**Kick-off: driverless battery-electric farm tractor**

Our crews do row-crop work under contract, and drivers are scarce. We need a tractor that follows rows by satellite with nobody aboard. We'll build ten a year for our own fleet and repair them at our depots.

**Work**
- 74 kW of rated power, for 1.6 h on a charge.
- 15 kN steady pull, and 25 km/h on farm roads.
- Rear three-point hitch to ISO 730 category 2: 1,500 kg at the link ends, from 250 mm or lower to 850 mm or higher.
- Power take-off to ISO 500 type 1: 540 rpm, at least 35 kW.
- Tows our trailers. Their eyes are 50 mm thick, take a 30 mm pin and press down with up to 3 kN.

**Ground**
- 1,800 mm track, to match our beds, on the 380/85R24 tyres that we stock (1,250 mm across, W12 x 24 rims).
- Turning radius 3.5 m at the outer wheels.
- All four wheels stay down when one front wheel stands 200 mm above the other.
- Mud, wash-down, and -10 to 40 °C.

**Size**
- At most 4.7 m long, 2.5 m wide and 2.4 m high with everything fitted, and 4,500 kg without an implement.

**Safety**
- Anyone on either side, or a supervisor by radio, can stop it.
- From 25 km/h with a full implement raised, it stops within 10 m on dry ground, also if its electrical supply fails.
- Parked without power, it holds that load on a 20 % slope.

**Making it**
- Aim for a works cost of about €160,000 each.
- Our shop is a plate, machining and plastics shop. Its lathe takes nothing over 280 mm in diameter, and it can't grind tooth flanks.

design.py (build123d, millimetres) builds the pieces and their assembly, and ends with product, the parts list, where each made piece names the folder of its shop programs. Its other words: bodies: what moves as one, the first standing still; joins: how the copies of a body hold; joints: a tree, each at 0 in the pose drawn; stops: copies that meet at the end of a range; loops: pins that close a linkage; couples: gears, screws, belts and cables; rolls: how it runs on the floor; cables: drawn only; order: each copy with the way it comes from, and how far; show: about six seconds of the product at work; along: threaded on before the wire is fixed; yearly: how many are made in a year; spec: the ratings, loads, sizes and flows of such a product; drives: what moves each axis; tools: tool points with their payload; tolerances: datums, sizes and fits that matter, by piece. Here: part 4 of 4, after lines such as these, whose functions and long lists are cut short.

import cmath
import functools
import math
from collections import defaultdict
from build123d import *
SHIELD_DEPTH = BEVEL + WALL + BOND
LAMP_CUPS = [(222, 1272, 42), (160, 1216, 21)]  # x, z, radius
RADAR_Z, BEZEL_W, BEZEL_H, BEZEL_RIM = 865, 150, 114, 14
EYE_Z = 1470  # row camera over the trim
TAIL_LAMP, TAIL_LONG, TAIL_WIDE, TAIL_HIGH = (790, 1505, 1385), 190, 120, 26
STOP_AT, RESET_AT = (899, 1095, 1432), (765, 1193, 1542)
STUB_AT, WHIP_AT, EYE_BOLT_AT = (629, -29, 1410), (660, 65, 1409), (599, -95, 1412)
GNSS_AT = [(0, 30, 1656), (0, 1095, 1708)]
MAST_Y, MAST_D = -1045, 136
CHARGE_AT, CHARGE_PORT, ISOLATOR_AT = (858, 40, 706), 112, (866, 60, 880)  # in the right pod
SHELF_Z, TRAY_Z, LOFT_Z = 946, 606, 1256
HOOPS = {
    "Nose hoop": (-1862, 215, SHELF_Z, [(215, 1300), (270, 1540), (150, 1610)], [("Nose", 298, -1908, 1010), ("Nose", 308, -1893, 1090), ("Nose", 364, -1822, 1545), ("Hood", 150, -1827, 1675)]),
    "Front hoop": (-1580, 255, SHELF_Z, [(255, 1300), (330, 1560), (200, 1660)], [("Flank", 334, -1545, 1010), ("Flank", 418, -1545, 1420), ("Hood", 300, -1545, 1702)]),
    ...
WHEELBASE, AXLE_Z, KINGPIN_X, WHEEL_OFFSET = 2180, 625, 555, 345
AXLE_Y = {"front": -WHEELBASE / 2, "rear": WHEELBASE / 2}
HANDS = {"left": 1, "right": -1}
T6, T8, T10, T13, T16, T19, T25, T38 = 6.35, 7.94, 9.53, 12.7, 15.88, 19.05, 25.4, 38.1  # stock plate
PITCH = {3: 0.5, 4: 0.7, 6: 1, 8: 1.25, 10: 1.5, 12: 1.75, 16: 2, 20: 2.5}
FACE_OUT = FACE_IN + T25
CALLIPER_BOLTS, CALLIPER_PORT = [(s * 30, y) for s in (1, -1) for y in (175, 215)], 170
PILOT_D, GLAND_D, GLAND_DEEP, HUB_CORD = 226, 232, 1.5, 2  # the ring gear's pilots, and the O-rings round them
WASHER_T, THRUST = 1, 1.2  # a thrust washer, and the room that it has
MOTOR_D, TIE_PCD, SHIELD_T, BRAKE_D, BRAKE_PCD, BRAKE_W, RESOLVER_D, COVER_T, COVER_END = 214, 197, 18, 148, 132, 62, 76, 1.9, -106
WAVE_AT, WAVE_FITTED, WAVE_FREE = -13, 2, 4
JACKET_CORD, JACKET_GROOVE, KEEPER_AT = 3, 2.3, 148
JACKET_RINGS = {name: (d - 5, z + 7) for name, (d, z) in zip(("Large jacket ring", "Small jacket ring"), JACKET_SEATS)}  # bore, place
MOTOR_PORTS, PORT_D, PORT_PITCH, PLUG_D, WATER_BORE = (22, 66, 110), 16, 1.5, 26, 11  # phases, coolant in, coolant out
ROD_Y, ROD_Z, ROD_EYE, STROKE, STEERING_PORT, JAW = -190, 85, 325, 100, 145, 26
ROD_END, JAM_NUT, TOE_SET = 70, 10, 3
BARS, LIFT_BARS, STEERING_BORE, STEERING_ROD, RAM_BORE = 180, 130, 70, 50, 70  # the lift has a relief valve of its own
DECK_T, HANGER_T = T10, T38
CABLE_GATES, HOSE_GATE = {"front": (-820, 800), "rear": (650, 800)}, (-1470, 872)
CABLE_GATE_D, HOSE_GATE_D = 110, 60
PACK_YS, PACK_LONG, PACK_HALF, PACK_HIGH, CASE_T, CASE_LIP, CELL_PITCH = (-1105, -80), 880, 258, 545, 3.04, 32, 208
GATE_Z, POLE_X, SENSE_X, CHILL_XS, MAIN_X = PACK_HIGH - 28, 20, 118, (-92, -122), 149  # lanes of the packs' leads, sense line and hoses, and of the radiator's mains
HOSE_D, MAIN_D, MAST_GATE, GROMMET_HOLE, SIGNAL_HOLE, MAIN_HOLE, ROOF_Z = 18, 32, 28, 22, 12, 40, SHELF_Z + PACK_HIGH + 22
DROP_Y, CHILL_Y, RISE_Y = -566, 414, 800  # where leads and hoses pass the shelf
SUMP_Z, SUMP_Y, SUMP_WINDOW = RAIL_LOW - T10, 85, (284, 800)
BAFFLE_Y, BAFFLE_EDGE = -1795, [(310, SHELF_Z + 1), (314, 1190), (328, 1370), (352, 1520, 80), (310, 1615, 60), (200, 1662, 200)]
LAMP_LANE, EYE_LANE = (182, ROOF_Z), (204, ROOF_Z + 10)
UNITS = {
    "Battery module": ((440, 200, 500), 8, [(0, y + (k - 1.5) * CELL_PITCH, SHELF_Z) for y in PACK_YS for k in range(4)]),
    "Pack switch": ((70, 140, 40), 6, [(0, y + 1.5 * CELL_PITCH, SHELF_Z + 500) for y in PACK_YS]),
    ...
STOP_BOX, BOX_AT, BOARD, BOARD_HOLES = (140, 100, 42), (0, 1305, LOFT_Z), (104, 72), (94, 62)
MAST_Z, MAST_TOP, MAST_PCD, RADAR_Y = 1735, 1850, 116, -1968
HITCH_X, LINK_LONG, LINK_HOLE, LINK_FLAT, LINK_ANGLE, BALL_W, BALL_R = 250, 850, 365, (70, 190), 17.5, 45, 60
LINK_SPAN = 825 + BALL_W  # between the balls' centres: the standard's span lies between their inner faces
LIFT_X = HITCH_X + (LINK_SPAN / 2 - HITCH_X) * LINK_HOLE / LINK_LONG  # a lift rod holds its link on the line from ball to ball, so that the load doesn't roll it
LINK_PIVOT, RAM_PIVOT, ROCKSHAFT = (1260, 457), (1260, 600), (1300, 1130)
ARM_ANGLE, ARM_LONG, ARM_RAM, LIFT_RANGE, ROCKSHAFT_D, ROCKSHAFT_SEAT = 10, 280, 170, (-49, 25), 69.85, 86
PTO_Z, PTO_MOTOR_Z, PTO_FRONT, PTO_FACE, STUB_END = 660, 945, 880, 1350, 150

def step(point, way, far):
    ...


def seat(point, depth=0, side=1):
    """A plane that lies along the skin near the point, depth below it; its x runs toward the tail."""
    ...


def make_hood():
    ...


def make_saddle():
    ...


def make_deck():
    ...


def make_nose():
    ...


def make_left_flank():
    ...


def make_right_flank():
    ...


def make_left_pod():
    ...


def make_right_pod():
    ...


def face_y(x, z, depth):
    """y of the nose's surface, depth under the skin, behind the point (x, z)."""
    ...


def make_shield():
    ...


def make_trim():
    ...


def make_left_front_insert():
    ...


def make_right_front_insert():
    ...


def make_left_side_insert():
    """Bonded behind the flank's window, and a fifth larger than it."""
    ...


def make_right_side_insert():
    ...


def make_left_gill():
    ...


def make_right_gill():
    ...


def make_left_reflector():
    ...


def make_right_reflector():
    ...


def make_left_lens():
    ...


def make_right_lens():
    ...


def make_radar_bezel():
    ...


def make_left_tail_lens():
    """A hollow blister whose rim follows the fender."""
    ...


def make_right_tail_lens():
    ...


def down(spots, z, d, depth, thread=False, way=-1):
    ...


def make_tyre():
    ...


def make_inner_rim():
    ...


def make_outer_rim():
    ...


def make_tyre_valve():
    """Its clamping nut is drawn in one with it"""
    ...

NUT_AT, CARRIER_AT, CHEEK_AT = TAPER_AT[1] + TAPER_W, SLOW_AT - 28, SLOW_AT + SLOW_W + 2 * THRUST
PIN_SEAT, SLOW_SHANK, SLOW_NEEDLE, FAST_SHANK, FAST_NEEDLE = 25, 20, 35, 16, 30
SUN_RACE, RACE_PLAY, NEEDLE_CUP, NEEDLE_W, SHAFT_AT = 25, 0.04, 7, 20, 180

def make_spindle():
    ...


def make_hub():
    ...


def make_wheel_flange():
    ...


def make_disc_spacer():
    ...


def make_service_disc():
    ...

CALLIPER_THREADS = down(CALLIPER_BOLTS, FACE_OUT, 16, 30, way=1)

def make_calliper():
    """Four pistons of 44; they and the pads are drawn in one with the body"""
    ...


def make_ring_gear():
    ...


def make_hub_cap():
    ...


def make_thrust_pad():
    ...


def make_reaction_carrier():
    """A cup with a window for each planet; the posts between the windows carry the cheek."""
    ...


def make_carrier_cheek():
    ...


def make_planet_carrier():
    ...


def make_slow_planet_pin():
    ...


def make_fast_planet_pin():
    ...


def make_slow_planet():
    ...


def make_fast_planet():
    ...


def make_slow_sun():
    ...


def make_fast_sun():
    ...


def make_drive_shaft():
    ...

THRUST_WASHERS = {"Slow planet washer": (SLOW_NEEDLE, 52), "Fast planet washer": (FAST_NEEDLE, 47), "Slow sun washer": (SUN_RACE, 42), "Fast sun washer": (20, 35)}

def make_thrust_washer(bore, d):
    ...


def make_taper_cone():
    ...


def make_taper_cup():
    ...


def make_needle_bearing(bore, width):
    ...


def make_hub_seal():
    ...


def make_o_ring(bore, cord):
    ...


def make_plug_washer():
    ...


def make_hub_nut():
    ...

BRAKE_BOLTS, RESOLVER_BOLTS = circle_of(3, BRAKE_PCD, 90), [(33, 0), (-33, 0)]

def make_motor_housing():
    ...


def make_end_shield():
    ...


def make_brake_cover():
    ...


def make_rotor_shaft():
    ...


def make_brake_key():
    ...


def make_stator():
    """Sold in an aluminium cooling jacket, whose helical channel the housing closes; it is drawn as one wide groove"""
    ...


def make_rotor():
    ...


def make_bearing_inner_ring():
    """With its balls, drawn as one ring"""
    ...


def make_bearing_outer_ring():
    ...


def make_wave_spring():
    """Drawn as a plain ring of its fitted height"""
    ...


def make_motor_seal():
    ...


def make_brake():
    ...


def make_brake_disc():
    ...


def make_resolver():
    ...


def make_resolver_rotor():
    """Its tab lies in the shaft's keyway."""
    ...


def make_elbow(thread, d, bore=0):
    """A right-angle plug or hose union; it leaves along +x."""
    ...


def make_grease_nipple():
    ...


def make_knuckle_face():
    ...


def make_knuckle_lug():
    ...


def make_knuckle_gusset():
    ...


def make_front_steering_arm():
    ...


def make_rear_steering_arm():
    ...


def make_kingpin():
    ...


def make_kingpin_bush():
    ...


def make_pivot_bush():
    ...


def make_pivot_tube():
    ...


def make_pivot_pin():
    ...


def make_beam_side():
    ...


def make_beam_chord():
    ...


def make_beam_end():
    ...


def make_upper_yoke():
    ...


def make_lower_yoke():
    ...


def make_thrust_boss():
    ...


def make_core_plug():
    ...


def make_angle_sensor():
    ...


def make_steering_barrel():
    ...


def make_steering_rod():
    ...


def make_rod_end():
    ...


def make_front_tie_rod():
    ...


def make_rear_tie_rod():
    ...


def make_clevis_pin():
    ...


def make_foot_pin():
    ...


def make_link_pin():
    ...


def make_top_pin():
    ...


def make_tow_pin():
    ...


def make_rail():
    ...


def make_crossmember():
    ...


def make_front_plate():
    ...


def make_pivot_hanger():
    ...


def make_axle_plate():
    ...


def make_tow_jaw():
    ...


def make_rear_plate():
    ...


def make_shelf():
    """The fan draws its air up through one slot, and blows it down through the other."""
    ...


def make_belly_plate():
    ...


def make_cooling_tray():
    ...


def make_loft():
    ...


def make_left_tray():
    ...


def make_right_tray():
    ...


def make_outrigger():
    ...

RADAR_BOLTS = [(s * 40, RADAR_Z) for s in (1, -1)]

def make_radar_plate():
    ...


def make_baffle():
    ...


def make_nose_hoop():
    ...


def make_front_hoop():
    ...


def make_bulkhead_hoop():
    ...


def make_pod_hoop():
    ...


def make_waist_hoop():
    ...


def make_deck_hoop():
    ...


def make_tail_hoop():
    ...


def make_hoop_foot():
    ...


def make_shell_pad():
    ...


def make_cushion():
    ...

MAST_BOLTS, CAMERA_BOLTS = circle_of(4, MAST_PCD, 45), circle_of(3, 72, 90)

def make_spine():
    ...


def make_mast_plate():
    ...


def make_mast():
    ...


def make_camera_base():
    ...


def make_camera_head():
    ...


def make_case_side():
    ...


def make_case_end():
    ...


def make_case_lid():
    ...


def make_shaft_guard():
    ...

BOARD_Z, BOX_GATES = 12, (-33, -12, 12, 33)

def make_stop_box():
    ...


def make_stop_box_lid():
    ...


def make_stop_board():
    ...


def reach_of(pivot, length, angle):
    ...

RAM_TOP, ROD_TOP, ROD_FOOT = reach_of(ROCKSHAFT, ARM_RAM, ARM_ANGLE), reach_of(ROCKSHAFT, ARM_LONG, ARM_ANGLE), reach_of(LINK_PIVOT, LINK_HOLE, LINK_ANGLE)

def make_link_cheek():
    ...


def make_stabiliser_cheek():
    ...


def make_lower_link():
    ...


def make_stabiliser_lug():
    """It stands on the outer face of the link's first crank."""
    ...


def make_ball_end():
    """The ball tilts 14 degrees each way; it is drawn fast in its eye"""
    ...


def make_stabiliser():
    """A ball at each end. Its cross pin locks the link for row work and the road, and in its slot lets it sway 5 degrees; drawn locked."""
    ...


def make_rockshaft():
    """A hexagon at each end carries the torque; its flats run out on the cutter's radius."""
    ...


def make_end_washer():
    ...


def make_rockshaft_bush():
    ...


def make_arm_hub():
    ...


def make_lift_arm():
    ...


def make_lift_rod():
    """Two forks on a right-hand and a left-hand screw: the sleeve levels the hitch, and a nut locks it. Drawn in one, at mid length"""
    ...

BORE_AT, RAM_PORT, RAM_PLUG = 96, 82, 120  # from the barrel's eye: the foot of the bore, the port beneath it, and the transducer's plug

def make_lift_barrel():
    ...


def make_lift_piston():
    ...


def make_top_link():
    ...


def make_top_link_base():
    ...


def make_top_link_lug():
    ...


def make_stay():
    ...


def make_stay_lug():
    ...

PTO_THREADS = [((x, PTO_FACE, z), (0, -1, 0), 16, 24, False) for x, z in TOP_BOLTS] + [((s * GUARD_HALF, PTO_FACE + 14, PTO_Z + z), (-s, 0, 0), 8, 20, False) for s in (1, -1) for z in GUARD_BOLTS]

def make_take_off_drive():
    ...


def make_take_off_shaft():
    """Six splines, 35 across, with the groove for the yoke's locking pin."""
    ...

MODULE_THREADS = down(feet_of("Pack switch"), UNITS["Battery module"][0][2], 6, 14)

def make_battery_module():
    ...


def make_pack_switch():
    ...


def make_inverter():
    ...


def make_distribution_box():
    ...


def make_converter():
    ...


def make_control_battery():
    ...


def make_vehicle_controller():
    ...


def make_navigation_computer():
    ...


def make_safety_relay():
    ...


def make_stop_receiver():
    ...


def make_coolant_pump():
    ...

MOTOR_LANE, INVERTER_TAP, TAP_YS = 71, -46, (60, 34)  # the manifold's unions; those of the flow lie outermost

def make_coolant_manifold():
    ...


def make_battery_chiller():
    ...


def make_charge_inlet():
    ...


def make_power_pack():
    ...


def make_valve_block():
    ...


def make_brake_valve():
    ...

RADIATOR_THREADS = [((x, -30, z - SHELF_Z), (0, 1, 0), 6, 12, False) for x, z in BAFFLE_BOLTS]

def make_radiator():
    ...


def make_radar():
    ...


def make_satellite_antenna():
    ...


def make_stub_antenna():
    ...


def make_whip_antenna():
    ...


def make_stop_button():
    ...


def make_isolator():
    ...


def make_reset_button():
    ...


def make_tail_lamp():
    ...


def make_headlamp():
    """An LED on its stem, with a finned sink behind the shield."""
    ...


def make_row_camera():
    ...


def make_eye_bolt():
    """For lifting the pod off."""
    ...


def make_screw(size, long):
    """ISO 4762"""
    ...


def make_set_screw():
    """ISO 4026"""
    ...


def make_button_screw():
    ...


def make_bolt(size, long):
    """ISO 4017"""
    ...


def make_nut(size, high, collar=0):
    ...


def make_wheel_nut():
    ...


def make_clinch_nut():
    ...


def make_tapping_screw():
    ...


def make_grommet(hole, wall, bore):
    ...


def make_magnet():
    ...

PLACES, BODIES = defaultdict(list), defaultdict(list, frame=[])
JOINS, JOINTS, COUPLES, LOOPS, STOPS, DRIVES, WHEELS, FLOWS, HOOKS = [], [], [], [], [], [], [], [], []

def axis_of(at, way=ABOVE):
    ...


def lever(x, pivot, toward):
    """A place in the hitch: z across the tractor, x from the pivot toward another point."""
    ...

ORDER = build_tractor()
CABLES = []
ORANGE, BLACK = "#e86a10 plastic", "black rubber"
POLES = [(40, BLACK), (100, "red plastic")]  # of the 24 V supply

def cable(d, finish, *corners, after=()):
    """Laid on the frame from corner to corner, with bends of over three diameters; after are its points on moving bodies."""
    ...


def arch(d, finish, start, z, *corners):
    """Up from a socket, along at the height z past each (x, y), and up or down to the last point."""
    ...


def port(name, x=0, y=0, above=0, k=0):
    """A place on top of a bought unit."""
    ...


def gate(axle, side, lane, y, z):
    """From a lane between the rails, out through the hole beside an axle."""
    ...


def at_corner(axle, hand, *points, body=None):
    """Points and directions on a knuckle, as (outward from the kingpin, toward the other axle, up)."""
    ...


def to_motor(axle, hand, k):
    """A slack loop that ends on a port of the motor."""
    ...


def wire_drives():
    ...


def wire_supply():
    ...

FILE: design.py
def plumb_coolant():
    tap = lambda x, y: port("Coolant manifold", x, y, 20)
    up = lambda start, z: [start, (*start[:2], z)]
    for hand, side in HANDS.items():
        lane = side * MOTOR_LANE
        for axle, y in AXLE_Y.items():
            for k, (far, spot) in enumerate(zip(TAP_YS, ((12, -36), (35, -12))), 1):
                way = gate(axle, side, lane, *spot)
                cable(HOSE_D, BLACK, *up(tap(lane, math.copysign(far, y)), way[0][2]), *way, after=to_motor(axle, hand, k))
        cable(HOSE_D, BLACK, *up(tap(lane, 0), 812), (lane, 240, 812), (lane, 440, 858), (lane, 760, 858), (lane, PTO_FRONT, 870))
    z = TRAY_Z + 25
    for y in (TAP_YS[0], -TAP_YS[0]):
        cable(HOSE_D, BLACK, *up(tap(INVERTER_TAP, y), 855), (-243, y, 855), (-243, y, z), (-305, y, z))
        for x in (-385, -490):
            cable(HOSE_D, BLACK, (x, y, z), (x - 25, y, z))
    cable(HOSE_D, BLACK, (-595, -TAP_YS[0], z), (-655, -TAP_YS[0], z), (-655, TAP_YS[0], z), (-595, TAP_YS[0], z))
    low, high = SUMP_Z + 45, ROOF_Z + 8
    for side, end in ((-1, [(-65, -255, 662)]), (1, [(65, -290, 662), (65, -140, low), (65, -75, low)])):
        cable(MAIN_D, BLACK, (side * MAIN_X, BAFFLE_Y + 90, high), (side * MAIN_X, DROP_Y, high), (side * MAIN_X, DROP_Y, 662), (side * 65, -385, 662), *end)
        cable(HOSE_D, BLACK, (side * 40, 75, low), (side * 40, 140, low))
    cable(MAIN_D, BLACK, (-30, -145, low), (-30, -75, low))
    z, modules = SHELF_Z + GATE_Z, [y for _, y, _ in UNITS["Battery module"][2]]
    for x in CHILL_XS:
        cable(16, BLACK, (x, CHILL_Y, port("Battery chiller", above=10)[2]), (x, CHILL_Y, z), (x, modules[-1] + 80, z))
        for y, following in zip(modules, modules[1:]):
            cable(16, BLACK, (x, y + 80, z), (x, following - 80, z))


def on_ram(hand, *points):
    """Points and directions on a lift cylinder's barrel, from its eye: along it, forward, and outboard."""
    side = HANDS[hand]
    barrel = lever(side * LIFT_X, RAM_PIVOT, RAM_TOP)
    return [(f"{hand} lift barrel", (barrel * Pos(x, y, side * z)).position, axis_of(barrel, Vector(u, v, side * w))) for (x, y, z), (u, v, w) in points]


def plumb_oil():
    for y in (-20, 60):
        cable(18, BLACK, (395, y, 680), (410, y, 680))
    for x in (430, 460):
        cable(12, BLACK, (x, -115, 660), (x, -143, 660))
    for k, (hand, side) in enumerate(HANDS.items()):
        leave = lambda y, x, high: [(305, y, 700), (x, y, 700), (x, y, high)]
        y, high, x, z = HOSE_GATE[0] - 10 * side, HOSE_GATE[1] + 10 * side, side * STEERING_PORT, AXLE_Z + ROD_Z
        cable(12, BLACK, *leave(-65 + 25 * k, 232 + 16 * k, high), (232 + 16 * k, y, high), (side * 120, y, high), (side * 120, y, high - 50), after=[("axle rock", (x, AXLE_Y["front"] + ROD_Y - 41, z), (0, 1, 0))])
        lane, y = 112 - 16 * k, 15 - 25 * k
        cable(12, BLACK, *leave(y, 245, 824), (lane, y, 824), (lane, 470, 732), *([(lane, 740, z), (x, 740, z)] if k else [(x, 740, z)]), (x, AXLE_Y["rear"] + ROD_Y - 41, z))
        crossing = [(-225, 48, 900), (-225, 300, 925)] if side < 0 else []
        cable(12, BLACK, *leave(98 - 50 * k, 245, 900), *crossing, (side * HITCH_X, 1100, 925), after=on_ram(hand, ((RAM_PORT + 70, 0, -110), (-1, 0, 0)), ((RAM_PORT, 0, -42), (0, 0, 1))))
        for j, axle in enumerate(AXLE_Y):
            start, way = port("Brake valve", -62, 16 * (2 * j + k) - 24), gate(axle, side, side * (40 - 14 * j), -10, -40)
            y = start[1] + 75
            cable(8, BLACK, start, (*start[:2], 824), (215, y, 824), (way[0][0], y, 824), (way[0][0], y, way[0][2]), *way,
                  after=at_corner(axle, hand, ((100, 90, CALLIPER_PORT), (0, -1, 0)), ((150, 0, CALLIPER_PORT), (1, 0, 0)), ((FACE_OUT, 0, CALLIPER_PORT), (1, 0, 0))))

def wire_controls():
    outputs, inputs = (iter([port(name, x, y, above) for x in range(-96, 97, pitch)]) for name, y, above, pitch in (("Vehicle controller", -25, 15, 16), ("Navigation computer", -30, 12, 31)))
    up = lambda start, z=ROOF_Z: [start, (*start[:2], z)]
    stem = lambda point, side=1: [tuple(seat(point, depth, side).origin) for depth in (55, 18)]
    forward = lambda start, x, z=ROOF_Z: [*up(start, z), (start[0], 420, z), (x, 100, z), (x, -1830, z)]
    for side in (-1, 1):
        lamps = [(side * x, face_y(x, z, SHIELD_DEPTH) + 52, z) for x, z, _ in LAMP_CUPS]
        cable(5, BLACK, *forward(next(outputs), side * LAMP_LANE[0]), (side * LAMP_LANE[0], -1830, lamps[1][2]), lamps[1])
        cable(5, BLACK, step(lamps[1], (0, 0, 8), 1), (side * 160, -1880, lamps[1][2] + 8), (lamps[0][0], -1880, lamps[0][2]), lamps[0])
        cable(5, BLACK, *up(next(outputs), 1490), (side * 300, 1240, 1490), *stem(TAIL_LAMP, side))
    start = next(outputs)
    cable(8, BLACK, *up(start), (start[0], -1620, ROOF_Z), (start[0], -1620, SHELF_Z + 260), (start[0], -1665, SHELF_Z + 260))
    for end, x in ((port("Inverter", 28, 70, k=3), -317), (port("Valve block", 0, 65, 65), 350)):
        arch(8, BLACK, next(outputs), 1375, (x / 4, 760), (x, 420), end)
    arch(6, BLACK, port("Distribution box", -100, -40), 1190, port("Inverter", -28, 70, k=3))
    for a, b in ((3, 4), (4, 5), (5, 2), (1, 2), (0, 1)):
        arch(8, BLACK, port("Inverter", -25, 28, k=a), TRAY_Z + 200, port("Inverter", 25 if abs(a - b) == 1 else -25, 28 if abs(a - b) == 1 else 70, k=b))
    end = port("Coolant pump", 30, 0, 10)
    cable(9, BLACK, *up(next(outputs), 1360), (-15, 845, 1360), (-15, 845, 790), (-15, 0, 790), (*end[:2], 790), end)
    for y, finish in POLES:
        arch(9, finish, next(outputs), 1400, port("Control battery", 6, y, 26))
    arch(8, BLACK, next(outputs), 1400, port("Navigation computer", 110, 20))
    for hand, side in HANDS.items():
        start = port("Vehicle controller", side * 120, 35, -25)
        cable(5, BLACK, start, (side * 172, *start[1:]), (side * 172, 1150, start[2]), (side * 285, 1165, start[2]), (side * 285, 1165, 1000),
              after=on_ram(hand, ((RAM_PLUG + 50, 0, -75), (-1, 0, 0)), ((RAM_PLUG, 0, -42), (0, 0, 1))))
    for side, end in ((-1, [(0, -1850, 1100), (0, -1850, RADAR_Z), (0, RADAR_Y, RADAR_Z)]), (1, [(0, -1940, EYE_Z), (0, face_y(0, EYE_Z, SHIELD_DEPTH) + 40, EYE_Z)])):
        cable(6, BLACK, *forward(next(inputs), side * EYE_LANE[0], EYE_LANE[1]), *end)
    for point, way in ((GNSS_AT[0], [(0, 150, 1540)]), (GNSS_AT[1], [])):
        cable(5, BLACK, *up(next(inputs), 1540), *way, *stem(point))
    cable(8, BLACK, *up(next(inputs)), (MAST_GATE, MAST_Y, ROOF_Z), (MAST_GATE, MAST_Y, MAST_Z + 20), (0, MAST_Y, MAST_Z + 70), (0, MAST_Y, MAST_TOP))
    for point, start in ((STUB_AT, next(inputs)), (WHIP_AT, port("Stop receiver", 0, -40, 10))):
        cable(5, BLACK, *up(start, 1470), (300, 740, 1440), (point[0] - 160, 260, 1270), (point[0] - 30, point[1] + 40, 1270), *stem(point))
    relay = lambda x, y: port("Safety relay", 18 * x, 40 * y, 10)
    terminals = [[(x, BOX_AT[1] + y, LOFT_Z + BOARD_Z + 7) for y in (-BOARD[1] / 2 + 4, -85)] for x in BOX_GATES]
    for terminal, side in ((terminals[0], -1), (terminals[3], 1)):
        cable(6, BLACK, terminal[0], *up(terminal[1], 1440), (side * 200, 1120, 1440), *stem(STOP_AT, side))
    for terminal, end in ((terminals[1], relay(1, 1)), (terminals[2], port("Stop receiver", 0, 40, 10))):
        cable(6, BLACK, terminal[0], *up(terminal[1], 1420), (*end[:2], 1420), end)
    arch(6, BLACK, next(outputs), 1432, relay(1, 0))
    cable(5, BLACK, *up(relay(-1, 1), 1460), (560, 1120, 1480), *stem(RESET_AT))
    arch(8, BLACK, relay(1, -1), 1390, (-160, 610), port("Distribution box", 50, 40))
    arch(6, BLACK, relay(-1, -1), 1410, (120, 760), (325, 420), (325, -240), port("Brake valve", -12, -20))
    cable(5, BLACK, *up(relay(-1, 0), 1470), (-300, 740, 1440), (-560, 260, 1060), (-700, 90, 880), *stem(ISOLATOR_AT, -1))


for harness in (wire_drives, wire_supply, plumb_coolant, plumb_oil, wire_controls):
    harness()


# ---- Parts list
def made(material, finish, *names):
    return {name: {"folder": name.lower().replace(" ", "_"), "material": material, "finish": finish} for name in names}


def pairs(*names):
    return [f"{hand.title()} {name}" for name in names for hand in HANDS]


def bought(what, grams, finish="steel", material="steel C45", threads=()):
    return {"bought": what, "grams": grams, "finish": finish, "material": material, **({"threads": list(threads)} if threads else {})}


def male(d, start, end, pitch=None):
    return [{"male": True, "d": d, "pitch": pitch or PITCH[d], "from": [0, 0, start], "to": [0, 0, end]}]


def female(holes, pitch=None):
    return [{"male": False, "d": d, "pitch": pitch or PITCH[d], "from": list(at), "to": list(step(at, way, depth))} for at, way, d, depth, _ in holes]


S355, ALLOY, GEAR_STEEL, ALUMINIUM = "structural steel S355", "alloy steel 42CrMo4", "case-hardening steel 16MnCr5", "aluminium 6061-T6"
STEM = male(16, -18, 0, 1.5)
MOTOR, BRAKE, RESOLVER = "frameless liquid-cooled magnet motor 540 V 18.5 kW, 60 Nm rated, 120 Nm peak, 6500 rpm", "spring-applied parking brake 24 V 46 W 64 Nm", "reluctance resolver size 21, 7 V"
STEERING, RAM = f"double-rod steering cylinder 70/50 x {2 * STROKE}, 180 bar", "single-acting hydraulic lift cylinder 70/40 with position transducer, breather and hose-burst valve, 180 bar"
TAKE_OFF, CAMERA = "liquid-cooled take-off gear motor 540 V 40 kW, 540 rpm, ISO 500 type 1 stub", "camera with pan servo motor 24 V 20 W, IP66"
SCREWS = {name: [int(n) for n in name[7:].split("x")] for name in PLACES if name.startswith("Screw M")}
PIECES = {
    **made("ABS", "white paint", "Hood", "Saddle", "Deck", "Nose", *pairs("flank", "gill", "pod")),
    **made("ABS", "black paint", "Shield"),
    **made("ABS", "#c4c6c8 paint", "Trim"),
    **made("PA12", "#114250 paint", *pairs("front insert")),
    **made("ABS", "#1f8c96 paint", *pairs("side insert")),
    **made("PA12", "#dfe1e3 paint", *pairs("reflector")),
    **made("resin", "clear", *pairs("lens")),
    **made("resin", "#d01828 plastic", *pairs("tail lens")),
    **made("PA12", "#9a9c9e paint", "Radar bezel"),
    **made("PA12", "grey plastic", "Stop box"),
    **made("FR4", "green plastic", "Stop board"),
    **made(S355, "black paint", "Rail", "Crossmember", "Front plate", "Pivot hanger", "Axle plate", "Rear plate", "Shelf", "Belly plate", "Loft", *pairs("tray"), "Outrigger", "Radar plate", "Link cheek", "Stay lug",
           "Cooling tray", "Tow jaw", "Stabiliser cheek", "Stabiliser lug", "End washer", "Pivot tube", "Disc spacer",
           "Beam side", "Beam chord", "Beam end", "Upper yoke", "Lower yoke", "Thrust boss", "Knuckle face", "Knuckle lug", "Knuckle gusset", "Front steering arm", "Rear steering arm", "Hub", "Wheel flange", "Hub cap",
           "Lower link", "Arm hub", "Lift arm", "Top link base", "Top link lug", "Stay", "Shaft guard", *HOOPS, "Hoop foot", "Shell pad", "Spine", "Mast plate"),
    **made(S355, "steel", "Service disc"),
    **made(S355, "blackened steel", "Carrier cheek"),
    **made("mild steel S235", "#c9cbcd paint", "Inner rim", "Outer rim"),
    **made("steel DC01", "black paint", "Brake cover"),
    **made(ALLOY, "blackened steel", "Spindle", "Kingpin", "Pivot pin", "Rockshaft", "Front tie rod", "Rear tie rod", "Rotor shaft", "Drive shaft", "Reaction carrier", "Planet carrier"),
    **made(ALLOY, "black paint", "Ring gear"),
    **made(ALLOY, "zinc steel", "Clevis pin", "Foot pin", "Link pin", "Top pin", "Tow pin"),
    **made(GEAR_STEEL, "steel", *(f"{stage} {part}" for stage in ("Slow", "Fast") for part in ("sun", "planet", "planet pin"))),
    **made("phosphor bronze", "bronze", "Kingpin bush", "Pivot bush", "Rockshaft bush", "Thrust pad"),
    **made(ALUMINIUM, "black paint", "Motor housing", "End shield"),
    **made(ALUMINIUM, "white paint", "Mast"),
    **made("aluminium 5052-H32", "black paint", "Case side", "Case end", "Case lid", "Stop box lid", "Baffle"),
    **{name: {"bought": f"ISO4762 M{size}x{long}"} for name, (size, long) in SCREWS.items()},
    **{name: {"bought": standard} for name, standard in {
        "Lock nut": "ISO7040 M20", "Stem nut": "ISO4035 M16x1.5", "Oil plug": "ISO4017 M12x16",
        "Clinch nut": "CLINCH M6", "Tapping screw": "TAPPING 2.9x9.5", "Jam nut": "ISO4035 M20", "Set screw": "ISO4026 M8x25",
        "Hub ring": f"ORING {PILOT_D}x{HUB_CORD}", **{ring: f"ORING {bore}x{JACKET_CORD}" for ring, (bore, _) in JACKET_RINGS.items()}}.items()},
    **{name: bought(f"thrust washer AS{bore}{d}, {bore} x {d} x {WASHER_T}", round((d * d - bore * bore) / 160), material="bearing steel 100Cr6") for name, (bore, d) in THRUST_WASHERS.items()},
    "Wheel stud": {"bought": "ISO4017 M20x55", "finish": "blackened steel"},
    "Wheel nut": bought("wheel nut M20 with pressure plate, class 10", 110, "blackened steel", threads=female(down([(0, 0)], 22, 20, 22))),
    "Brake key": bought("parallel key DIN 6885 A 8 x 7 x 22", 9),
    "Wave spring": bought(f"bearing preload wave spring for a 62 bore, {WAVE_FREE} free, 250 N at {WAVE_FITTED}", 5, material="spring steel"),
    "Core plug": bought("core plug DIN 443, 60", 50, "zinc steel", "steel DC01"),
    "Magnet": bought("diametric sensor magnet in a brass holder 16 x 6", 9, "brass", "brass C360"),
    "Plug washer": bought("copper sealing washer 12 x 18 x 1.5", 2, "copper", "copper"),
    "Grease nipple": bought("grease nipple DIN 71412 A M8x1", 4, "zinc steel", threads=male(8, -5.5, 0, 1)),
    "Signal grommet": bought("cable grommet 6 x 12 x 3", 1, "black rubber", "rubber EPDM"),
    "Blind plug": bought("blind grommet 12 x 3", 1, "black rubber", "rubber EPDM"),
    "Motor grommet": bought("cable grommet 10 x 16 x 2", 2, "black rubber", "rubber EPDM"),
    "Rail grommet": bought("cable grommet 100 x 110 x 13", 35, "black rubber", "rubber EPDM"),
    "Hose grommet": bought("cable grommet 50 x 60 x 13", 18, "black rubber", "rubber EPDM"),
    "Shell screw": bought("button screw M6x20 with captive washer of 18", 7, "white paint", threads=male(6, -20, 0)),
    "Shelf grommet": bought("cable grommet 16 x 22 x 10", 5, "black rubber", "rubber EPDM"),
    "Main grommet": bought("hose grommet 32 x 40 x 10", 10, "black rubber", "rubber EPDM"),
    "Case grommet": bought("cable grommet 16 x 22 x 3", 3, "black rubber", "rubber EPDM"),
    "Mast grommet": bought("cable grommet 9 x 22 x 6", 5, "black rubber", "rubber EPDM"),
    "Breather plug": bought("breather grommet 22 x 3", 4, "black rubber", "rubber EPDM"),
    "Tyre": bought("tubeless tractor tyre 380/85R24", 62000, "black rubber", "rubber NR"),
    "Cushion": bought("rubber panel mount 30 x 8 with a steel spacer sleeve for M6", 9, "black rubber", "rubber EPDM"),
    "Tyre valve": bought("clamp-in tyre valve TR618A", 45, "black rubber", "rubber EPDM"),
    "Taper cone": bought("taper roller bearing 32922, 110 x 150 x 25", 820, material="bearing steel 100Cr6"),
    "Taper cup": bought("taper roller bearing 32922, 110 x 150 x 25", 430, material="bearing steel 100Cr6"),
    "Bearing inner ring": bought("ball bearing 6206-2RS C4, 30 x 62 x 16", 90, material="bearing steel 100Cr6"),
    "Bearing outer ring": bought("ball bearing 6206-2RS C4, 30 x 62 x 16", 110, material="bearing steel 100Cr6"),
    "Slow needle bearing": bought("needle bearing HK3520, 35 x 42 x 20", 48, material="bearing steel 100Cr6"),
    "Fast needle bearing": bought("needle bearing HK3020, 30 x 37 x 20", 45, material="bearing steel 100Cr6"),
    "Sun bearing": bought("needle bearing HK2512, 25 x 32 x 12", 20, material="bearing steel 100Cr6"),
    "Hub seal": bought("cassette shaft seal 125 x 160 x 12", 170, "black rubber", "rubber NBR"),
    "Motor seal": bought("lip seal 30 x 47 x 7", 14, "black rubber", "rubber FKM"),
    "Hub nut": bought("slotted nut M105x2, 140 x 18, with locking insert", 840, threads=female(down([(0, 0)], 18, 105, 18), 2)),
    "Stator": bought(MOTOR, 14000, "copper"),
    "Rotor": bought(MOTOR, 6500),
    "Brake": bought(BRAKE, 4200, threads=female(down(RESOLVER_BOLTS, -SHIELD_T - BRAKE_W, 4, 12, way=1))),
    "Brake disc": bought(BRAKE, 600),
    "Calliper": bought("four-piston hydraulic brake calliper with pads, 3400 Nm on a 440 disc at 75 bar", 11000, "black paint", "ductile iron", female(CALLIPER_THREADS)),
    "Resolver": bought(RESOLVER, 200),
    "Resolver rotor": bought(RESOLVER, 70),
    "Motor plug": bought("shielded angle plug, three poles, 1000 V 80 A", 120, "black plastic", ALUMINIUM, male(PORT_D, -12, 0, PORT_PITCH)),
    "Hose union": bought("swivel elbow union M16x1.5", 60, "black plastic", "brass CW617N", male(PORT_D, -12, 0, PORT_PITCH)),
    "Angle sensor": bought("Hall angle sensor 24 V, CAN", 90, "black plastic", "PA6-GF30"),
    "Steering barrel": bought(STEERING, 17000, "black paint"),
    "Steering rod": bought(STEERING, 11500, "chrome"),
    "Rod end": bought("rod end, bore 25, M20", 600, threads=female([((ROD_END, 0, 0), (-1, 0, 0), 20, 26, True)])),
    "Lift barrel": bought(RAM, 7000, "black paint"),
    "Lift piston": bought(RAM, 4500, "chrome"),
    "Ball end": bought("weld-on ball end, category 2", 1200, "black paint", S355),
    "Lift rod": bought("levelling lift rod with two forks, category 2, adjustable by 60 each way", 6500, "black paint"),
    "Stabiliser": bought("telescopic stabiliser with ball ends and locking pin, category 2", 1900, "black paint"),
    "Top link": bought("top link, category 2", 5000, "black paint"),
    "Take-off drive": bought(TAKE_OFF, 135000, "black paint", "cast iron", female(PTO_THREADS)),
    "Take-off shaft": bought(TAKE_OFF, 1400),
    "Battery module": bought("sealed liquid-cooled lithium-ion battery module 135 V 112 Ah with protection board, fuse and thermistors", 90000, "dark grey paint", ALUMINIUM, female(MODULE_THREADS)),
    "Pack switch": bought("battery disconnect unit 750 V 250 A with two contactors, fuse and precharge", 900, "black plastic", "PA6-GF30"),
    "Inverter": bought("liquid-cooled inverter 540 V 120 A with resolver input, safe torque off, and 24 V brake output with a safe input of its own, IP67", 4500, "aluminium", ALUMINIUM),
    "Distribution box": bought("distribution box 540 V 500 A with fuses, contactors with mirror contacts, insulation monitor and service disconnect, IP67", 16000, "dark grey paint", ALUMINIUM),
    "Converter": bought("DC/DC converter 540 V to 24 V, 2 kW, IP67", 6000, "dark grey paint", ALUMINIUM),
    "Safety relay": bought("two-channel safety relay 24 V 6 A, PL e, with monitored reset, feedback loop, and instant and delayed contacts, IP65", 600, "#e0c020 plastic", "PC"),
    "Stop receiver": bought("radio emergency stop receiver 24 V 3 W, PL d, two break contacts, IP65", 450, "black plastic", "PC"),
    "Control battery": bought("lead battery 24 V 35 Ah with fuse and main switch", 22000, "black plastic", "PP"),
    "Vehicle controller": bought("vehicle controller 24 V with fused outputs and CAN", 1500, "black paint", ALUMINIUM),
    "Navigation computer": bought("navigation computer 24 V 60 W with RTK receiver, inertial unit and 5G modem", 3000, "black paint", ALUMINIUM),
    "Power pack": bought("hydraulic power pack 540 V 11 kW, 180 bar, with filter, level switch and 20 l of oil", 80000, "dark grey paint"),
    "Valve block": bought(f"valve block with three proportional valves 24 V, load-holding checks, relief at {BARS} bar, and a relief for the lift at {LIFT_BARS} bar on the pump's side of its checks", 16000),
    "Brake valve": bought("two-circuit proportional brake valve 24 V with accumulator and charging valve, applied when dead", 7000),
    "Radiator": bought("radiator with header tank, level switch and fan 24 V 300 W", 18000, "black paint", ALUMINIUM, female(RADIATOR_THREADS)),
    "Coolant pump": bought("coolant pump 24 V 400 W, 60 l/min at 1.5 bar", 3500, "black plastic", "PA6-GF30"),
    "Coolant manifold": bought("flow and return manifold, seven ways with balancing valves", 3000, "aluminium", ALUMINIUM),
    "Battery chiller": bought("water-cooled battery chiller 540 V 1.2 kW with its own pump, cools 3 kW, IP67", 19000, "dark grey paint", ALUMINIUM),
    "Charge inlet": bought("DC charge inlet 750 V 80 A with cap", 1500, "black plastic", "PA6-GF30"),
    "Radar": bought("radar sensor 77 GHz, 24 V 7 W", 320, "black plastic", "PBT-GF30", female(down([(x, 0) for x, _ in RADAR_BOLTS], 0, 6, 14, way=1))),
    "Camera base": bought(CAMERA, 1300, "white paint", ALUMINIUM, female(down(CAMERA_BOLTS, 0, 6, 14, way=1))),
    "Camera head": bought(CAMERA, 1600, "white paint", ALUMINIUM),
    "Row camera": bought("camera 24 V 2 W", 60, "black plastic", ALUMINIUM),
    "Headlamp": bought("LED lamp 24 V 8 W with heat sink", 70, "white plastic", ALUMINIUM),
    "Tail lamp": bought("red LED lamp 24 V 2 W", 35, "#d01828 plastic", "PC", STEM),
    "Satellite antenna": bought("RTK satellite antenna", 400, "white plastic", "ASA", STEM),
    "Stub antenna": bought("5G antenna", 160, "black plastic", "ASA", STEM),
    "Whip antenna": bought("whip antenna of the radio stop", 70, "black plastic", "stainless steel 304", STEM),
    "Eye bolt": bought("eye bolt M16x1.5", 130, "blackened steel", threads=STEM),
    "Reset button": bought("push button 24 V 2 A", 30, "grey plastic", "PA6", STEM),
    "Stop button": bought("emergency stop button 22 mm, two break contacts 24 V 3 A", 70, "#a01820 plastic", "PA6", male(22, -18, 0, 1.5)),
    "Isolator": bought("lockable isolator switch 22 mm, two poles 24 V 10 A", 90, "black plastic", "PA6", male(22, -18, 0, 1.5)),
    "Button nut": bought("lock nut M22x1.5", 4, "black plastic", "PA6", female(down([(0, 0)], 6, 22, 6), 1.5)),
}
PIECES["Spindle"]["threads"] = male(105, NUT_AT, CARRIER_AT, 2)


def copies(name, piece):
    return [place * piece for place in PLACES[name]]


if __name__ == "__main__":
    assembly = Compound(children=[
        *copies("Hood", make_hood()),  # Hood
        *copies("Saddle", make_saddle()),  # Saddle
        *copies("Deck", make_deck()),  # Deck
        *copies("Nose", make_nose()),  # Nose
        *copies("Left flank", make_left_flank()),  # Left flank
        *copies("Right flank", make_right_flank()),  # Right flank
        *copies("Left gill", make_left_gill()),  # Left gill
        *copies("Right gill", make_right_gill()),  # Right gill
        *copies("Left pod", make_left_pod()),  # Left pod
        *copies("Right pod", make_right_pod()),  # Right pod
        *copies("Shield", make_shield()),  # Shield
        *copies("Trim", make_trim()),  # Trim
        *copies("Left front insert", make_left_front_insert()),  # Left front insert
        *copies("Right front insert", make_right_front_insert()),  # Right front insert
        *copies("Left side insert", make_left_side_insert()),  # Left side insert
        *copies("Right side insert", make_right_side_insert()),  # Right side insert
        *copies("Left reflector", make_left_reflector()),  # Left reflector
        *copies("Right reflector", make_right_reflector()),  # Right reflector
        *copies("Left lens", make_left_lens()),  # Left lens
        *copies("Right lens", make_right_lens()),  # Right lens
        *copies("Left tail lens", make_left_tail_lens()),  # Left tail lens
        *copies("Right tail lens", make_right_tail_lens()),  # Right tail lens
        *copies("Radar bezel", make_radar_bezel()),  # Radar bezel
        *copies("Stop box", make_stop_box()),  # Stop box
        *copies("Stop board", make_stop_board()),  # Stop board
        *copies("Rail", make_rail()),  # Rail
        *copies("Crossmember", make_crossmember()),  # Crossmember
        *copies("Front plate", make_front_plate()),  # Front plate
        *copies("Pivot hanger", make_pivot_hanger()),  # Pivot hanger
        *copies("Axle plate", make_axle_plate()),  # Axle plate
        *copies("Rear plate", make_rear_plate()),  # Rear plate
        *copies("Shelf", make_shelf()),  # Shelf
        *copies("Belly plate", make_belly_plate()),  # Belly plate
        *copies("Loft", make_loft()),  # Loft
        *copies("Left tray", make_left_tray()),  # Left tray
        *copies("Right tray", make_right_tray()),  # Right tray
        *copies("Outrigger", make_outrigger()),  # Outrigger
        *copies("Radar plate", make_radar_plate()),  # Radar plate
        *copies("Link cheek", make_link_cheek()),  # Link cheek
        *copies("Stay lug", make_stay_lug()),  # Stay lug
        *copies("Cooling tray", make_cooling_tray()),  # Cooling tray
        *copies("Tow jaw", make_tow_jaw()),  # Tow jaw
        *copies("Stabiliser cheek", make_stabiliser_cheek()),  # Stabiliser cheek
        *copies("Stabiliser lug", make_stabiliser_lug()),  # Stabiliser lug
        *copies("End washer", make_end_washer()),  # End washer
        *copies("Pivot tube", make_pivot_tube()),  # Pivot tube
        *copies("Disc spacer", make_disc_spacer()),  # Disc spacer
        *copies("Service disc", make_service_disc()),  # Service disc
        *copies("Carrier cheek", make_carrier_cheek()),  # Carrier cheek
        *copies("Beam side", make_beam_side()),  # Beam side
        *copies("Beam chord", make_beam_chord()),  # Beam chord
        *copies("Beam end", make_beam_end()),  # Beam end
        *copies("Upper yoke", make_upper_yoke()),  # Upper yoke
        *copies("Lower yoke", make_lower_yoke()),  # Lower yoke
        *copies("Thrust boss", make_thrust_boss()),  # Thrust boss
        *copies("Knuckle face", make_knuckle_face()),  # Knuckle face
        *copies("Knuckle lug", make_knuckle_lug()),  # Knuckle lug
        *copies("Knuckle gusset", make_knuckle_gusset()),  # Knuckle gusset
        *copies("Front steering arm", make_front_steering_arm()),  # Front steering arm
        *copies("Rear steering arm", make_rear_steering_arm()),  # Rear steering arm
        *copies("Hub", make_hub()),  # Hub
        *copies("Wheel flange", make_wheel_flange()),  # Wheel flange
        *copies("Hub cap", make_hub_cap()),  # Hub cap
        *copies("Lower link", make_lower_link()),  # Lower link
        *copies("Arm hub", make_arm_hub()),  # Arm hub
        *copies("Lift arm", make_lift_arm()),  # Lift arm
        *copies("Top link base", make_top_link_base()),  # Top link base
        *copies("Top link lug", make_top_link_lug()),  # Top link lug
        *copies("Stay", make_stay()),  # Stay
        *copies("Shaft guard", make_shaft_guard()),  # Shaft guard
        *copies("Nose hoop", make_nose_hoop()),  # Nose hoop
        *copies("Front hoop", make_front_hoop()),  # Front hoop
        *copies("Bulkhead hoop", make_bulkhead_hoop()),  # Bulkhead hoop
        *copies("Pod hoop", make_pod_hoop()),  # Pod hoop
        *copies("Waist hoop", make_waist_hoop()),  # Waist hoop
        *copies("Deck hoop", make_deck_hoop()),  # Deck hoop
        *copies("Tail hoop", make_tail_hoop()),  # Tail hoop
        *copies("Hoop foot", make_hoop_foot()),  # Hoop foot
        *copies("Shell pad", make_shell_pad()),  # Shell pad
        *copies("Spine", make_spine()),  # Spine
        *copies("Mast plate", make_mast_plate()),  # Mast plate
        *copies("Inner rim", make_inner_rim()),  # Inner rim
        *copies("Outer rim", make_outer_rim()),  # Outer rim
        *copies("Brake cover", make_brake_cover()),  # Brake cover
        *copies("Spindle", make_spindle()),  # Spindle
        *copies("Kingpin", make_kingpin()),  # Kingpin
        *copies("Pivot pin", make_pivot_pin()),  # Pivot pin
        *copies("Rockshaft", make_rockshaft()),  # Rockshaft
        *copies("Front tie rod", make_front_tie_rod()),  # Front tie rod
        *copies("Rear tie rod", make_rear_tie_rod()),  # Rear tie rod
        *copies("Rotor shaft", make_rotor_shaft()),  # Rotor shaft
        *copies("Drive shaft", make_drive_shaft()),  # Drive shaft
        *copies("Reaction carrier", make_reaction_carrier()),  # Reaction carrier
        *copies("Planet carrier", make_planet_carrier()),  # Planet carrier
        *copies("Ring gear", make_ring_gear()),  # Ring gear
        *copies("Clevis pin", make_clevis_pin()),  # Clevis pin
        *copies("Foot pin", make_foot_pin()),  # Foot pin
        *copies("Link pin", make_link_pin()),  # Link pin
        *copies("Top pin", make_top_pin()),  # Top pin
        *copies("Tow pin", make_tow_pin()),  # Tow pin
        *copies("Slow sun", make_slow_sun()),  # Slow sun
        *copies("Slow planet", make_slow_planet()),  # Slow planet
        *copies("Slow planet pin", make_slow_planet_pin()),  # Slow planet pin
        *copies("Fast sun", make_fast_sun()),  # Fast sun
        *copies("Fast planet", make_fast_planet()),  # Fast planet
        *copies("Fast planet pin", make_fast_planet_pin()),  # Fast planet pin
        *copies("Kingpin bush", make_kingpin_bush()),  # Kingpin bush
        *copies("Pivot bush", make_pivot_bush()),  # Pivot bush
        *copies("Rockshaft bush", make_rockshaft_bush()),  # Rockshaft bush
        *copies("Thrust pad", make_thrust_pad()),  # Thrust pad
        *copies("Motor housing", make_motor_housing()),  # Motor housing
        *copies("End shield", make_end_shield()),  # End shield
        *copies("Mast", make_mast()),  # Mast
        *copies("Case side", make_case_side()),  # Case side
        *copies("Case end", make_case_end()),  # Case end
        *copies("Case lid", make_case_lid()),  # Case lid
        *copies("Stop box lid", make_stop_box_lid()),  # Stop box lid
        *copies("Baffle", make_baffle()),  # Baffle
        *copies("Screw M6x16", make_screw(6, 16)),  # Screw M6x16
        *copies("Screw M16x160", make_screw(16, 160)),  # Screw M16x160
        *copies("Screw M16x40", make_screw(16, 40)),  # Screw M16x40
        *copies("Screw M6x75", make_screw(6, 75)),  # Screw M6x75
        *copies("Screw M4x12", make_screw(4, 12)),  # Screw M4x12
        *copies("Screw M8x200", make_screw(8, 200)),  # Screw M8x200
        *copies("Screw M16x100", make_screw(16, 100)),  # Screw M16x100
        *copies("Screw M16x50", make_screw(16, 50)),  # Screw M16x50
        *copies("Screw M10x30", make_screw(10, 30)),  # Screw M10x30
        *copies("Screw M12x150", make_screw(12, 150)),  # Screw M12x150
        *copies("Screw M12x35", make_screw(12, 35)),  # Screw M12x35
        *copies("Screw M12x30", make_screw(12, 30)),  # Screw M12x30
        *copies("Screw M16x35", make_screw(16, 35)),  # Screw M16x35
        *copies("Screw M8x20", make_screw(8, 20)),  # Screw M8x20
        *copies("Screw M10x20", make_screw(10, 20)),  # Screw M10x20
        *copies("Screw M10x25", make_screw(10, 25)),  # Screw M10x25
        *copies("Screw M8x16", make_screw(8, 16)),  # Screw M8x16
        *copies("Screw M8x12", make_screw(8, 12)),  # Screw M8x12
        *copies("Screw M6x12", make_screw(6, 12)),  # Screw M6x12
        *copies("Screw M6x20", make_screw(6, 20)),  # Screw M6x20
        *copies("Wheel stud", make_bolt(20, 55)),  # Wheel stud
        *copies("Wheel nut", make_wheel_nut()),  # Wheel nut
        *copies("Lock nut", make_nut(20, 18, 6)),  # Lock nut
        *copies("Stem nut", make_nut(16, 8)),  # Stem nut
        *copies("Oil plug", make_bolt(12, 16)),  # Oil plug
        *copies("Clinch nut", make_clinch_nut()),  # Clinch nut
        *copies("Tapping screw", make_tapping_screw()),  # Tapping screw
        *copies("Jam nut", make_nut(20, JAM_NUT)),  # Jam nut
        *copies("Set screw", make_set_screw()),  # Set screw
        *copies("Hub ring", make_o_ring(PILOT_D, HUB_CORD)),  # Hub ring
        *copies("Large jacket ring", make_o_ring(JACKET_RINGS["Large jacket ring"][0], JACKET_CORD)),  # Large jacket ring
        *copies("Small jacket ring", make_o_ring(JACKET_RINGS["Small jacket ring"][0], JACKET_CORD)),  # Small jacket ring
        *copies("Slow planet washer", make_thrust_washer(*THRUST_WASHERS["Slow planet washer"])),  # Slow planet washer
        *copies("Fast planet washer", make_thrust_washer(*THRUST_WASHERS["Fast planet washer"])),  # Fast planet washer
        *copies("Slow sun washer", make_thrust_washer(*THRUST_WASHERS["Slow sun washer"])),  # Slow sun washer
        *copies("Fast sun washer", make_thrust_washer(*THRUST_WASHERS["Fast sun washer"])),  # Fast sun washer
        *copies("Brake key", make_brake_key()),  # Brake key
        *copies("Wave spring", make_wave_spring()),  # Wave spring
        *copies("Core plug", make_core_plug()),  # Core plug
        *copies("Magnet", make_magnet()),  # Magnet
        *copies("Plug washer", make_plug_washer()),  # Plug washer
        *copies("Grease nipple", make_grease_nipple()),  # Grease nipple
        *copies("Signal grommet", make_grommet(SIGNAL_HOLE, CASE_T, 6)),  # Signal grommet
        *copies("Blind plug", make_grommet(SIGNAL_HOLE, CASE_T, 0)),  # Blind plug
        *copies("Motor grommet", make_grommet(16, COVER_T, 10)),  # Motor grommet
        *copies("Rail grommet", make_grommet(CABLE_GATE_D, T13, 100)),  # Rail grommet
        *copies("Hose grommet", make_grommet(HOSE_GATE_D, T13, 50)),  # Hose grommet
        *copies("Shell screw", make_button_screw()),  # Shell screw
        *copies("Case grommet", make_grommet(GROMMET_HOLE, CASE_T, 16)),  # Case grommet
        *copies("Shelf grommet", make_grommet(GROMMET_HOLE, DECK_T, 16)),  # Shelf grommet
        *copies("Main grommet", make_grommet(MAIN_HOLE, DECK_T, MAIN_D)),  # Main grommet
        *copies("Mast grommet", make_grommet(GROMMET_HOLE, T6, 9)),  # Mast grommet
        *copies("Breather plug", make_grommet(GROMMET_HOLE, CASE_T, 2)),  # Breather plug
        *copies("Tyre", make_tyre()),  # Tyre
        *copies("Cushion", make_cushion()),  # Cushion
        *copies("Tyre valve", make_tyre_valve()),  # Tyre valve
        *copies("Taper cone", make_taper_cone()),  # Taper cone
        *copies("Taper cup", make_taper_cup()),  # Taper cup
        *copies("Bearing inner ring", make_bearing_inner_ring()),  # Bearing inner ring
        *copies("Bearing outer ring", make_bearing_outer_ring()),  # Bearing outer ring
        *copies("Slow needle bearing", make_needle_bearing(SLOW_NEEDLE, NEEDLE_W)),  # Slow needle bearing
        *copies("Fast needle bearing", make_needle_bearing(FAST_NEEDLE, NEEDLE_W)),  # Fast needle bearing
        *copies("Sun bearing", make_needle_bearing(25, 12)),  # Sun bearing
        *copies("Hub seal", make_hub_seal()),  # Hub seal
        *copies("Motor seal", make_motor_seal()),  # Motor seal
        *copies("Hub nut", make_hub_nut()),  # Hub nut
        *copies("Stator", make_stator()),  # Stator
        *copies("Rotor", make_rotor()),  # Rotor
        *copies("Brake", make_brake()),  # Brake
        *copies("Brake disc", make_brake_disc()),  # Brake disc
        *copies("Calliper", make_calliper()),  # Calliper
        *copies("Resolver", make_resolver()),  # Resolver
        *copies("Resolver rotor", make_resolver_rotor()),  # Resolver rotor
        *copies("Motor plug", make_elbow(PORT_D, PLUG_D)),  # Motor plug
        *copies("Hose union", make_elbow(PORT_D, HOSE_D, WATER_BORE)),  # Hose union
        *copies("Angle sensor", make_angle_sensor()),  # Angle sensor
        *copies("Steering barrel", make_steering_barrel()),  # Steering barrel
        *copies("Steering rod", make_steering_rod()),  # Steering rod
        *copies("Rod end", make_rod_end()),  # Rod end
        *copies("Lift barrel", make_lift_barrel()),  # Lift barrel
        *copies("Lift piston", make_lift_piston()),  # Lift piston
        *copies("Ball end", make_ball_end()),  # Ball end
        *copies("Lift rod", make_lift_rod()),  # Lift rod
        *copies("Stabiliser", make_stabiliser()),  # Stabiliser
        *copies("Top link", make_top_link()),  # Top link
        *copies("Take-off drive", make_take_off_drive()),  # Take-off drive
        *copies("Take-off shaft", make_take_off_shaft()),  # Take-off shaft
        *copies("Battery module", make_battery_module()),  # Battery module
        *copies("Pack switch", make_pack_switch()),  # Pack switch
        *copies("Inverter", make_inverter()),  # Inverter
        *copies("Distribution box", make_distribution_box()),  # Distribution box
        *copies("Converter", make_converter()),  # Converter
        *copies("Control battery", make_control_battery()),  # Control battery
        *copies("Vehicle controller", make_vehicle_controller()),  # Vehicle controller
        *copies("Navigation computer", make_navigation_computer()),  # Navigation computer
        *copies("Safety relay", make_safety_relay()),  # Safety relay
        *copies("Stop receiver", make_stop_receiver()),  # Stop receiver
        *copies("Power pack", make_power_pack()),  # Power pack
        *copies("Valve block", make_valve_block()),  # Valve block
        *copies("Brake valve", make_brake_valve()),  # Brake valve
        *copies("Radiator", make_radiator()),  # Radiator
        *copies("Coolant pump", make_coolant_pump()),  # Coolant pump
        *copies("Coolant manifold", make_coolant_manifold()),  # Coolant manifold
        *copies("Battery chiller", make_battery_chiller()),  # Battery chiller
        *copies("Charge inlet", make_charge_inlet()),  # Charge inlet
        *copies("Radar", make_radar()),  # Radar
        *copies("Camera base", make_camera_base()),  # Camera base
        *copies("Camera head", make_camera_head()),  # Camera head
        *copies("Row camera", make_row_camera()),  # Row camera
        *copies("Headlamp", make_headlamp()),  # Headlamp
        *copies("Tail lamp", make_tail_lamp()),  # Tail lamp
        *copies("Satellite antenna", make_satellite_antenna()),  # Satellite antenna
        *copies("Stub antenna", make_stub_antenna()),  # Stub antenna
        *copies("Whip antenna", make_whip_antenna()),  # Whip antenna
        *copies("Eye bolt", make_eye_bolt()),  # Eye bolt
        *copies("Reset button", make_reset_button()),  # Reset button
        *copies("Stop button", make_stop_button()),  # Stop button
        *copies("Isolator", make_isolator()),  # Isolator
        *copies("Button nut", make_nut(22, 6)),  # Button nut
    ])

TOOLS = [{"on": ball, "at": [side * LINK_SPAN / 2, *reach_of(LINK_PIVOT, LINK_LONG, LINK_ANGLE)], "payload_kg": 750} for ball, side in zip(HOOKS, HANDS.values())]
product = {
    "name": "Driverless electric tractor",
    "yearly": 10,
    "pieces": PIECES,
    "bodies": dict(BODIES),
    "joins": JOINS,
    "joints": JOINTS,
    "stops": STOPS,
    "loops": LOOPS,
    "couples": COUPLES,
    "tolerances": {"together": [["Reaction carrier", "Carrier cheek"]]},  # the pins' seats are reamed through both, which then stay a pair
    "drives": DRIVES,
    "tools": TOOLS,
    "rolls": {"along": [0, -1, 0], "wheels": WHEELS},

    # 540 V, 500 A (424 A with every drive at its peak): two packs of four modules, each behind the contactors and fuse of its pack switch -> distribution
    #   box (fuses, contactors) -> six inverters of 120 A, converter (4 A) and chiller (3 A); the charge inlet feeds the box with 80 A.
    #   The inlet and the take-off's inverter (83 A) have leads of 2 x 16 mm2, the other inverters (38 A) of 2 x 6 mm2.
    #   A sense line joins the modules' protection boards and the pack switches' coils to the box; a fault opens the pack inside its case.
    # Inverters -> 18 mm shielded cables -> four wheel motors (35 A, 70 A peak), take-off (75 A, 115 A peak) and power pack (22 A); the shields
    #   bond their cases to the frame. A 10 mm cable beside each carries resolver and thermistor, and on a wheel its parking brake (24 V, 2 A).
    # 24 V, 80 A: converter and control battery -> two cores of 16 mm2 -> vehicle controller, whose fused outputs feed the fan (13 A), coolant pump
    #   (17 A, 2.5 mm2), valves (7 A), lamps (2 A), navigation computer (4 A), safety relay (3 A), the rams' transducers, and the CAN chain of the
    #   inverters with the parking brakes and angle sensors (14 A, 1.5 mm2).
    # Navigation computer -> radar, row camera, mast camera, and the satellite and 5G antennas. Whip antenna -> stop receiver.
    # Stop: two channels run from the safety relay over the stop board through both buttons and the stop receiver, which also opens when its radio link fails.
    #   The relay at once cuts the torque of the four wheel inverters and the take-off's, and drops the brake valve, so that the accumulator closes the callipers. After 3 s its delayed
    #   contacts cut the power pack's torque, open all contactors and, over the inverters' brake inputs, let the parking brakes close. It stays off until the contactors' mirror contacts
    #   have closed and the reset button is pressed. The isolator breaks the supply of all contactor coils, which leaves no live lead outside the cases.
    # Coolant, 60 l/min: radiator -> pump -> manifold -> seven branches side by side (each wheel motor, take-off, inverters, chiller) -> manifold -> radiator.
    #   The chiller's own loop runs along the modules, which lie side by side between its flow and return.
    # Oil: power pack -> valve block -> both ends of each steering cylinder and the foot of each ram; back through the block to the tank.
    #   Power pack -> brake valve -> front and rear callipers; the controller meters them through the relay's cable.
    "cables": CABLES,
    "order": ORDER,
    "show": [{"move": {"hitch lift": LIFT_RANGE[0] + 5, "camera pan": -60}, "seconds": 1.5},
             {"move": {"roll": 1200, "power take-off": 1440, "camera pan": 0}, "seconds": 2, "steady": True},
             {"move": {"hitch lift": LIFT_RANGE[1] - 2, "front steering": STROKE - 2, "rear steering": 20 - STROKE, "camera pan": 70}, "seconds": 2},
             {"move": {"hitch lift": 0, "front steering": 0, "rear steering": 0, "camera pan": 0}, "seconds": 1.5}],
    "spec": {"grams": 3950000,
             "volts": 540, "watts": 74000, "run_hours": 1.6,  # the rated power, which wheels and take-off share; with every drive at its rating, 127 kW for 0.95 h
             "flows": FLOWS,
             "loads": [{"on": tool["on"], "newtons": round(9.81 * tool["payload_kg"]), "way": [0, 0, -1], "at": tool["at"]} for tool in TOOLS]},
}
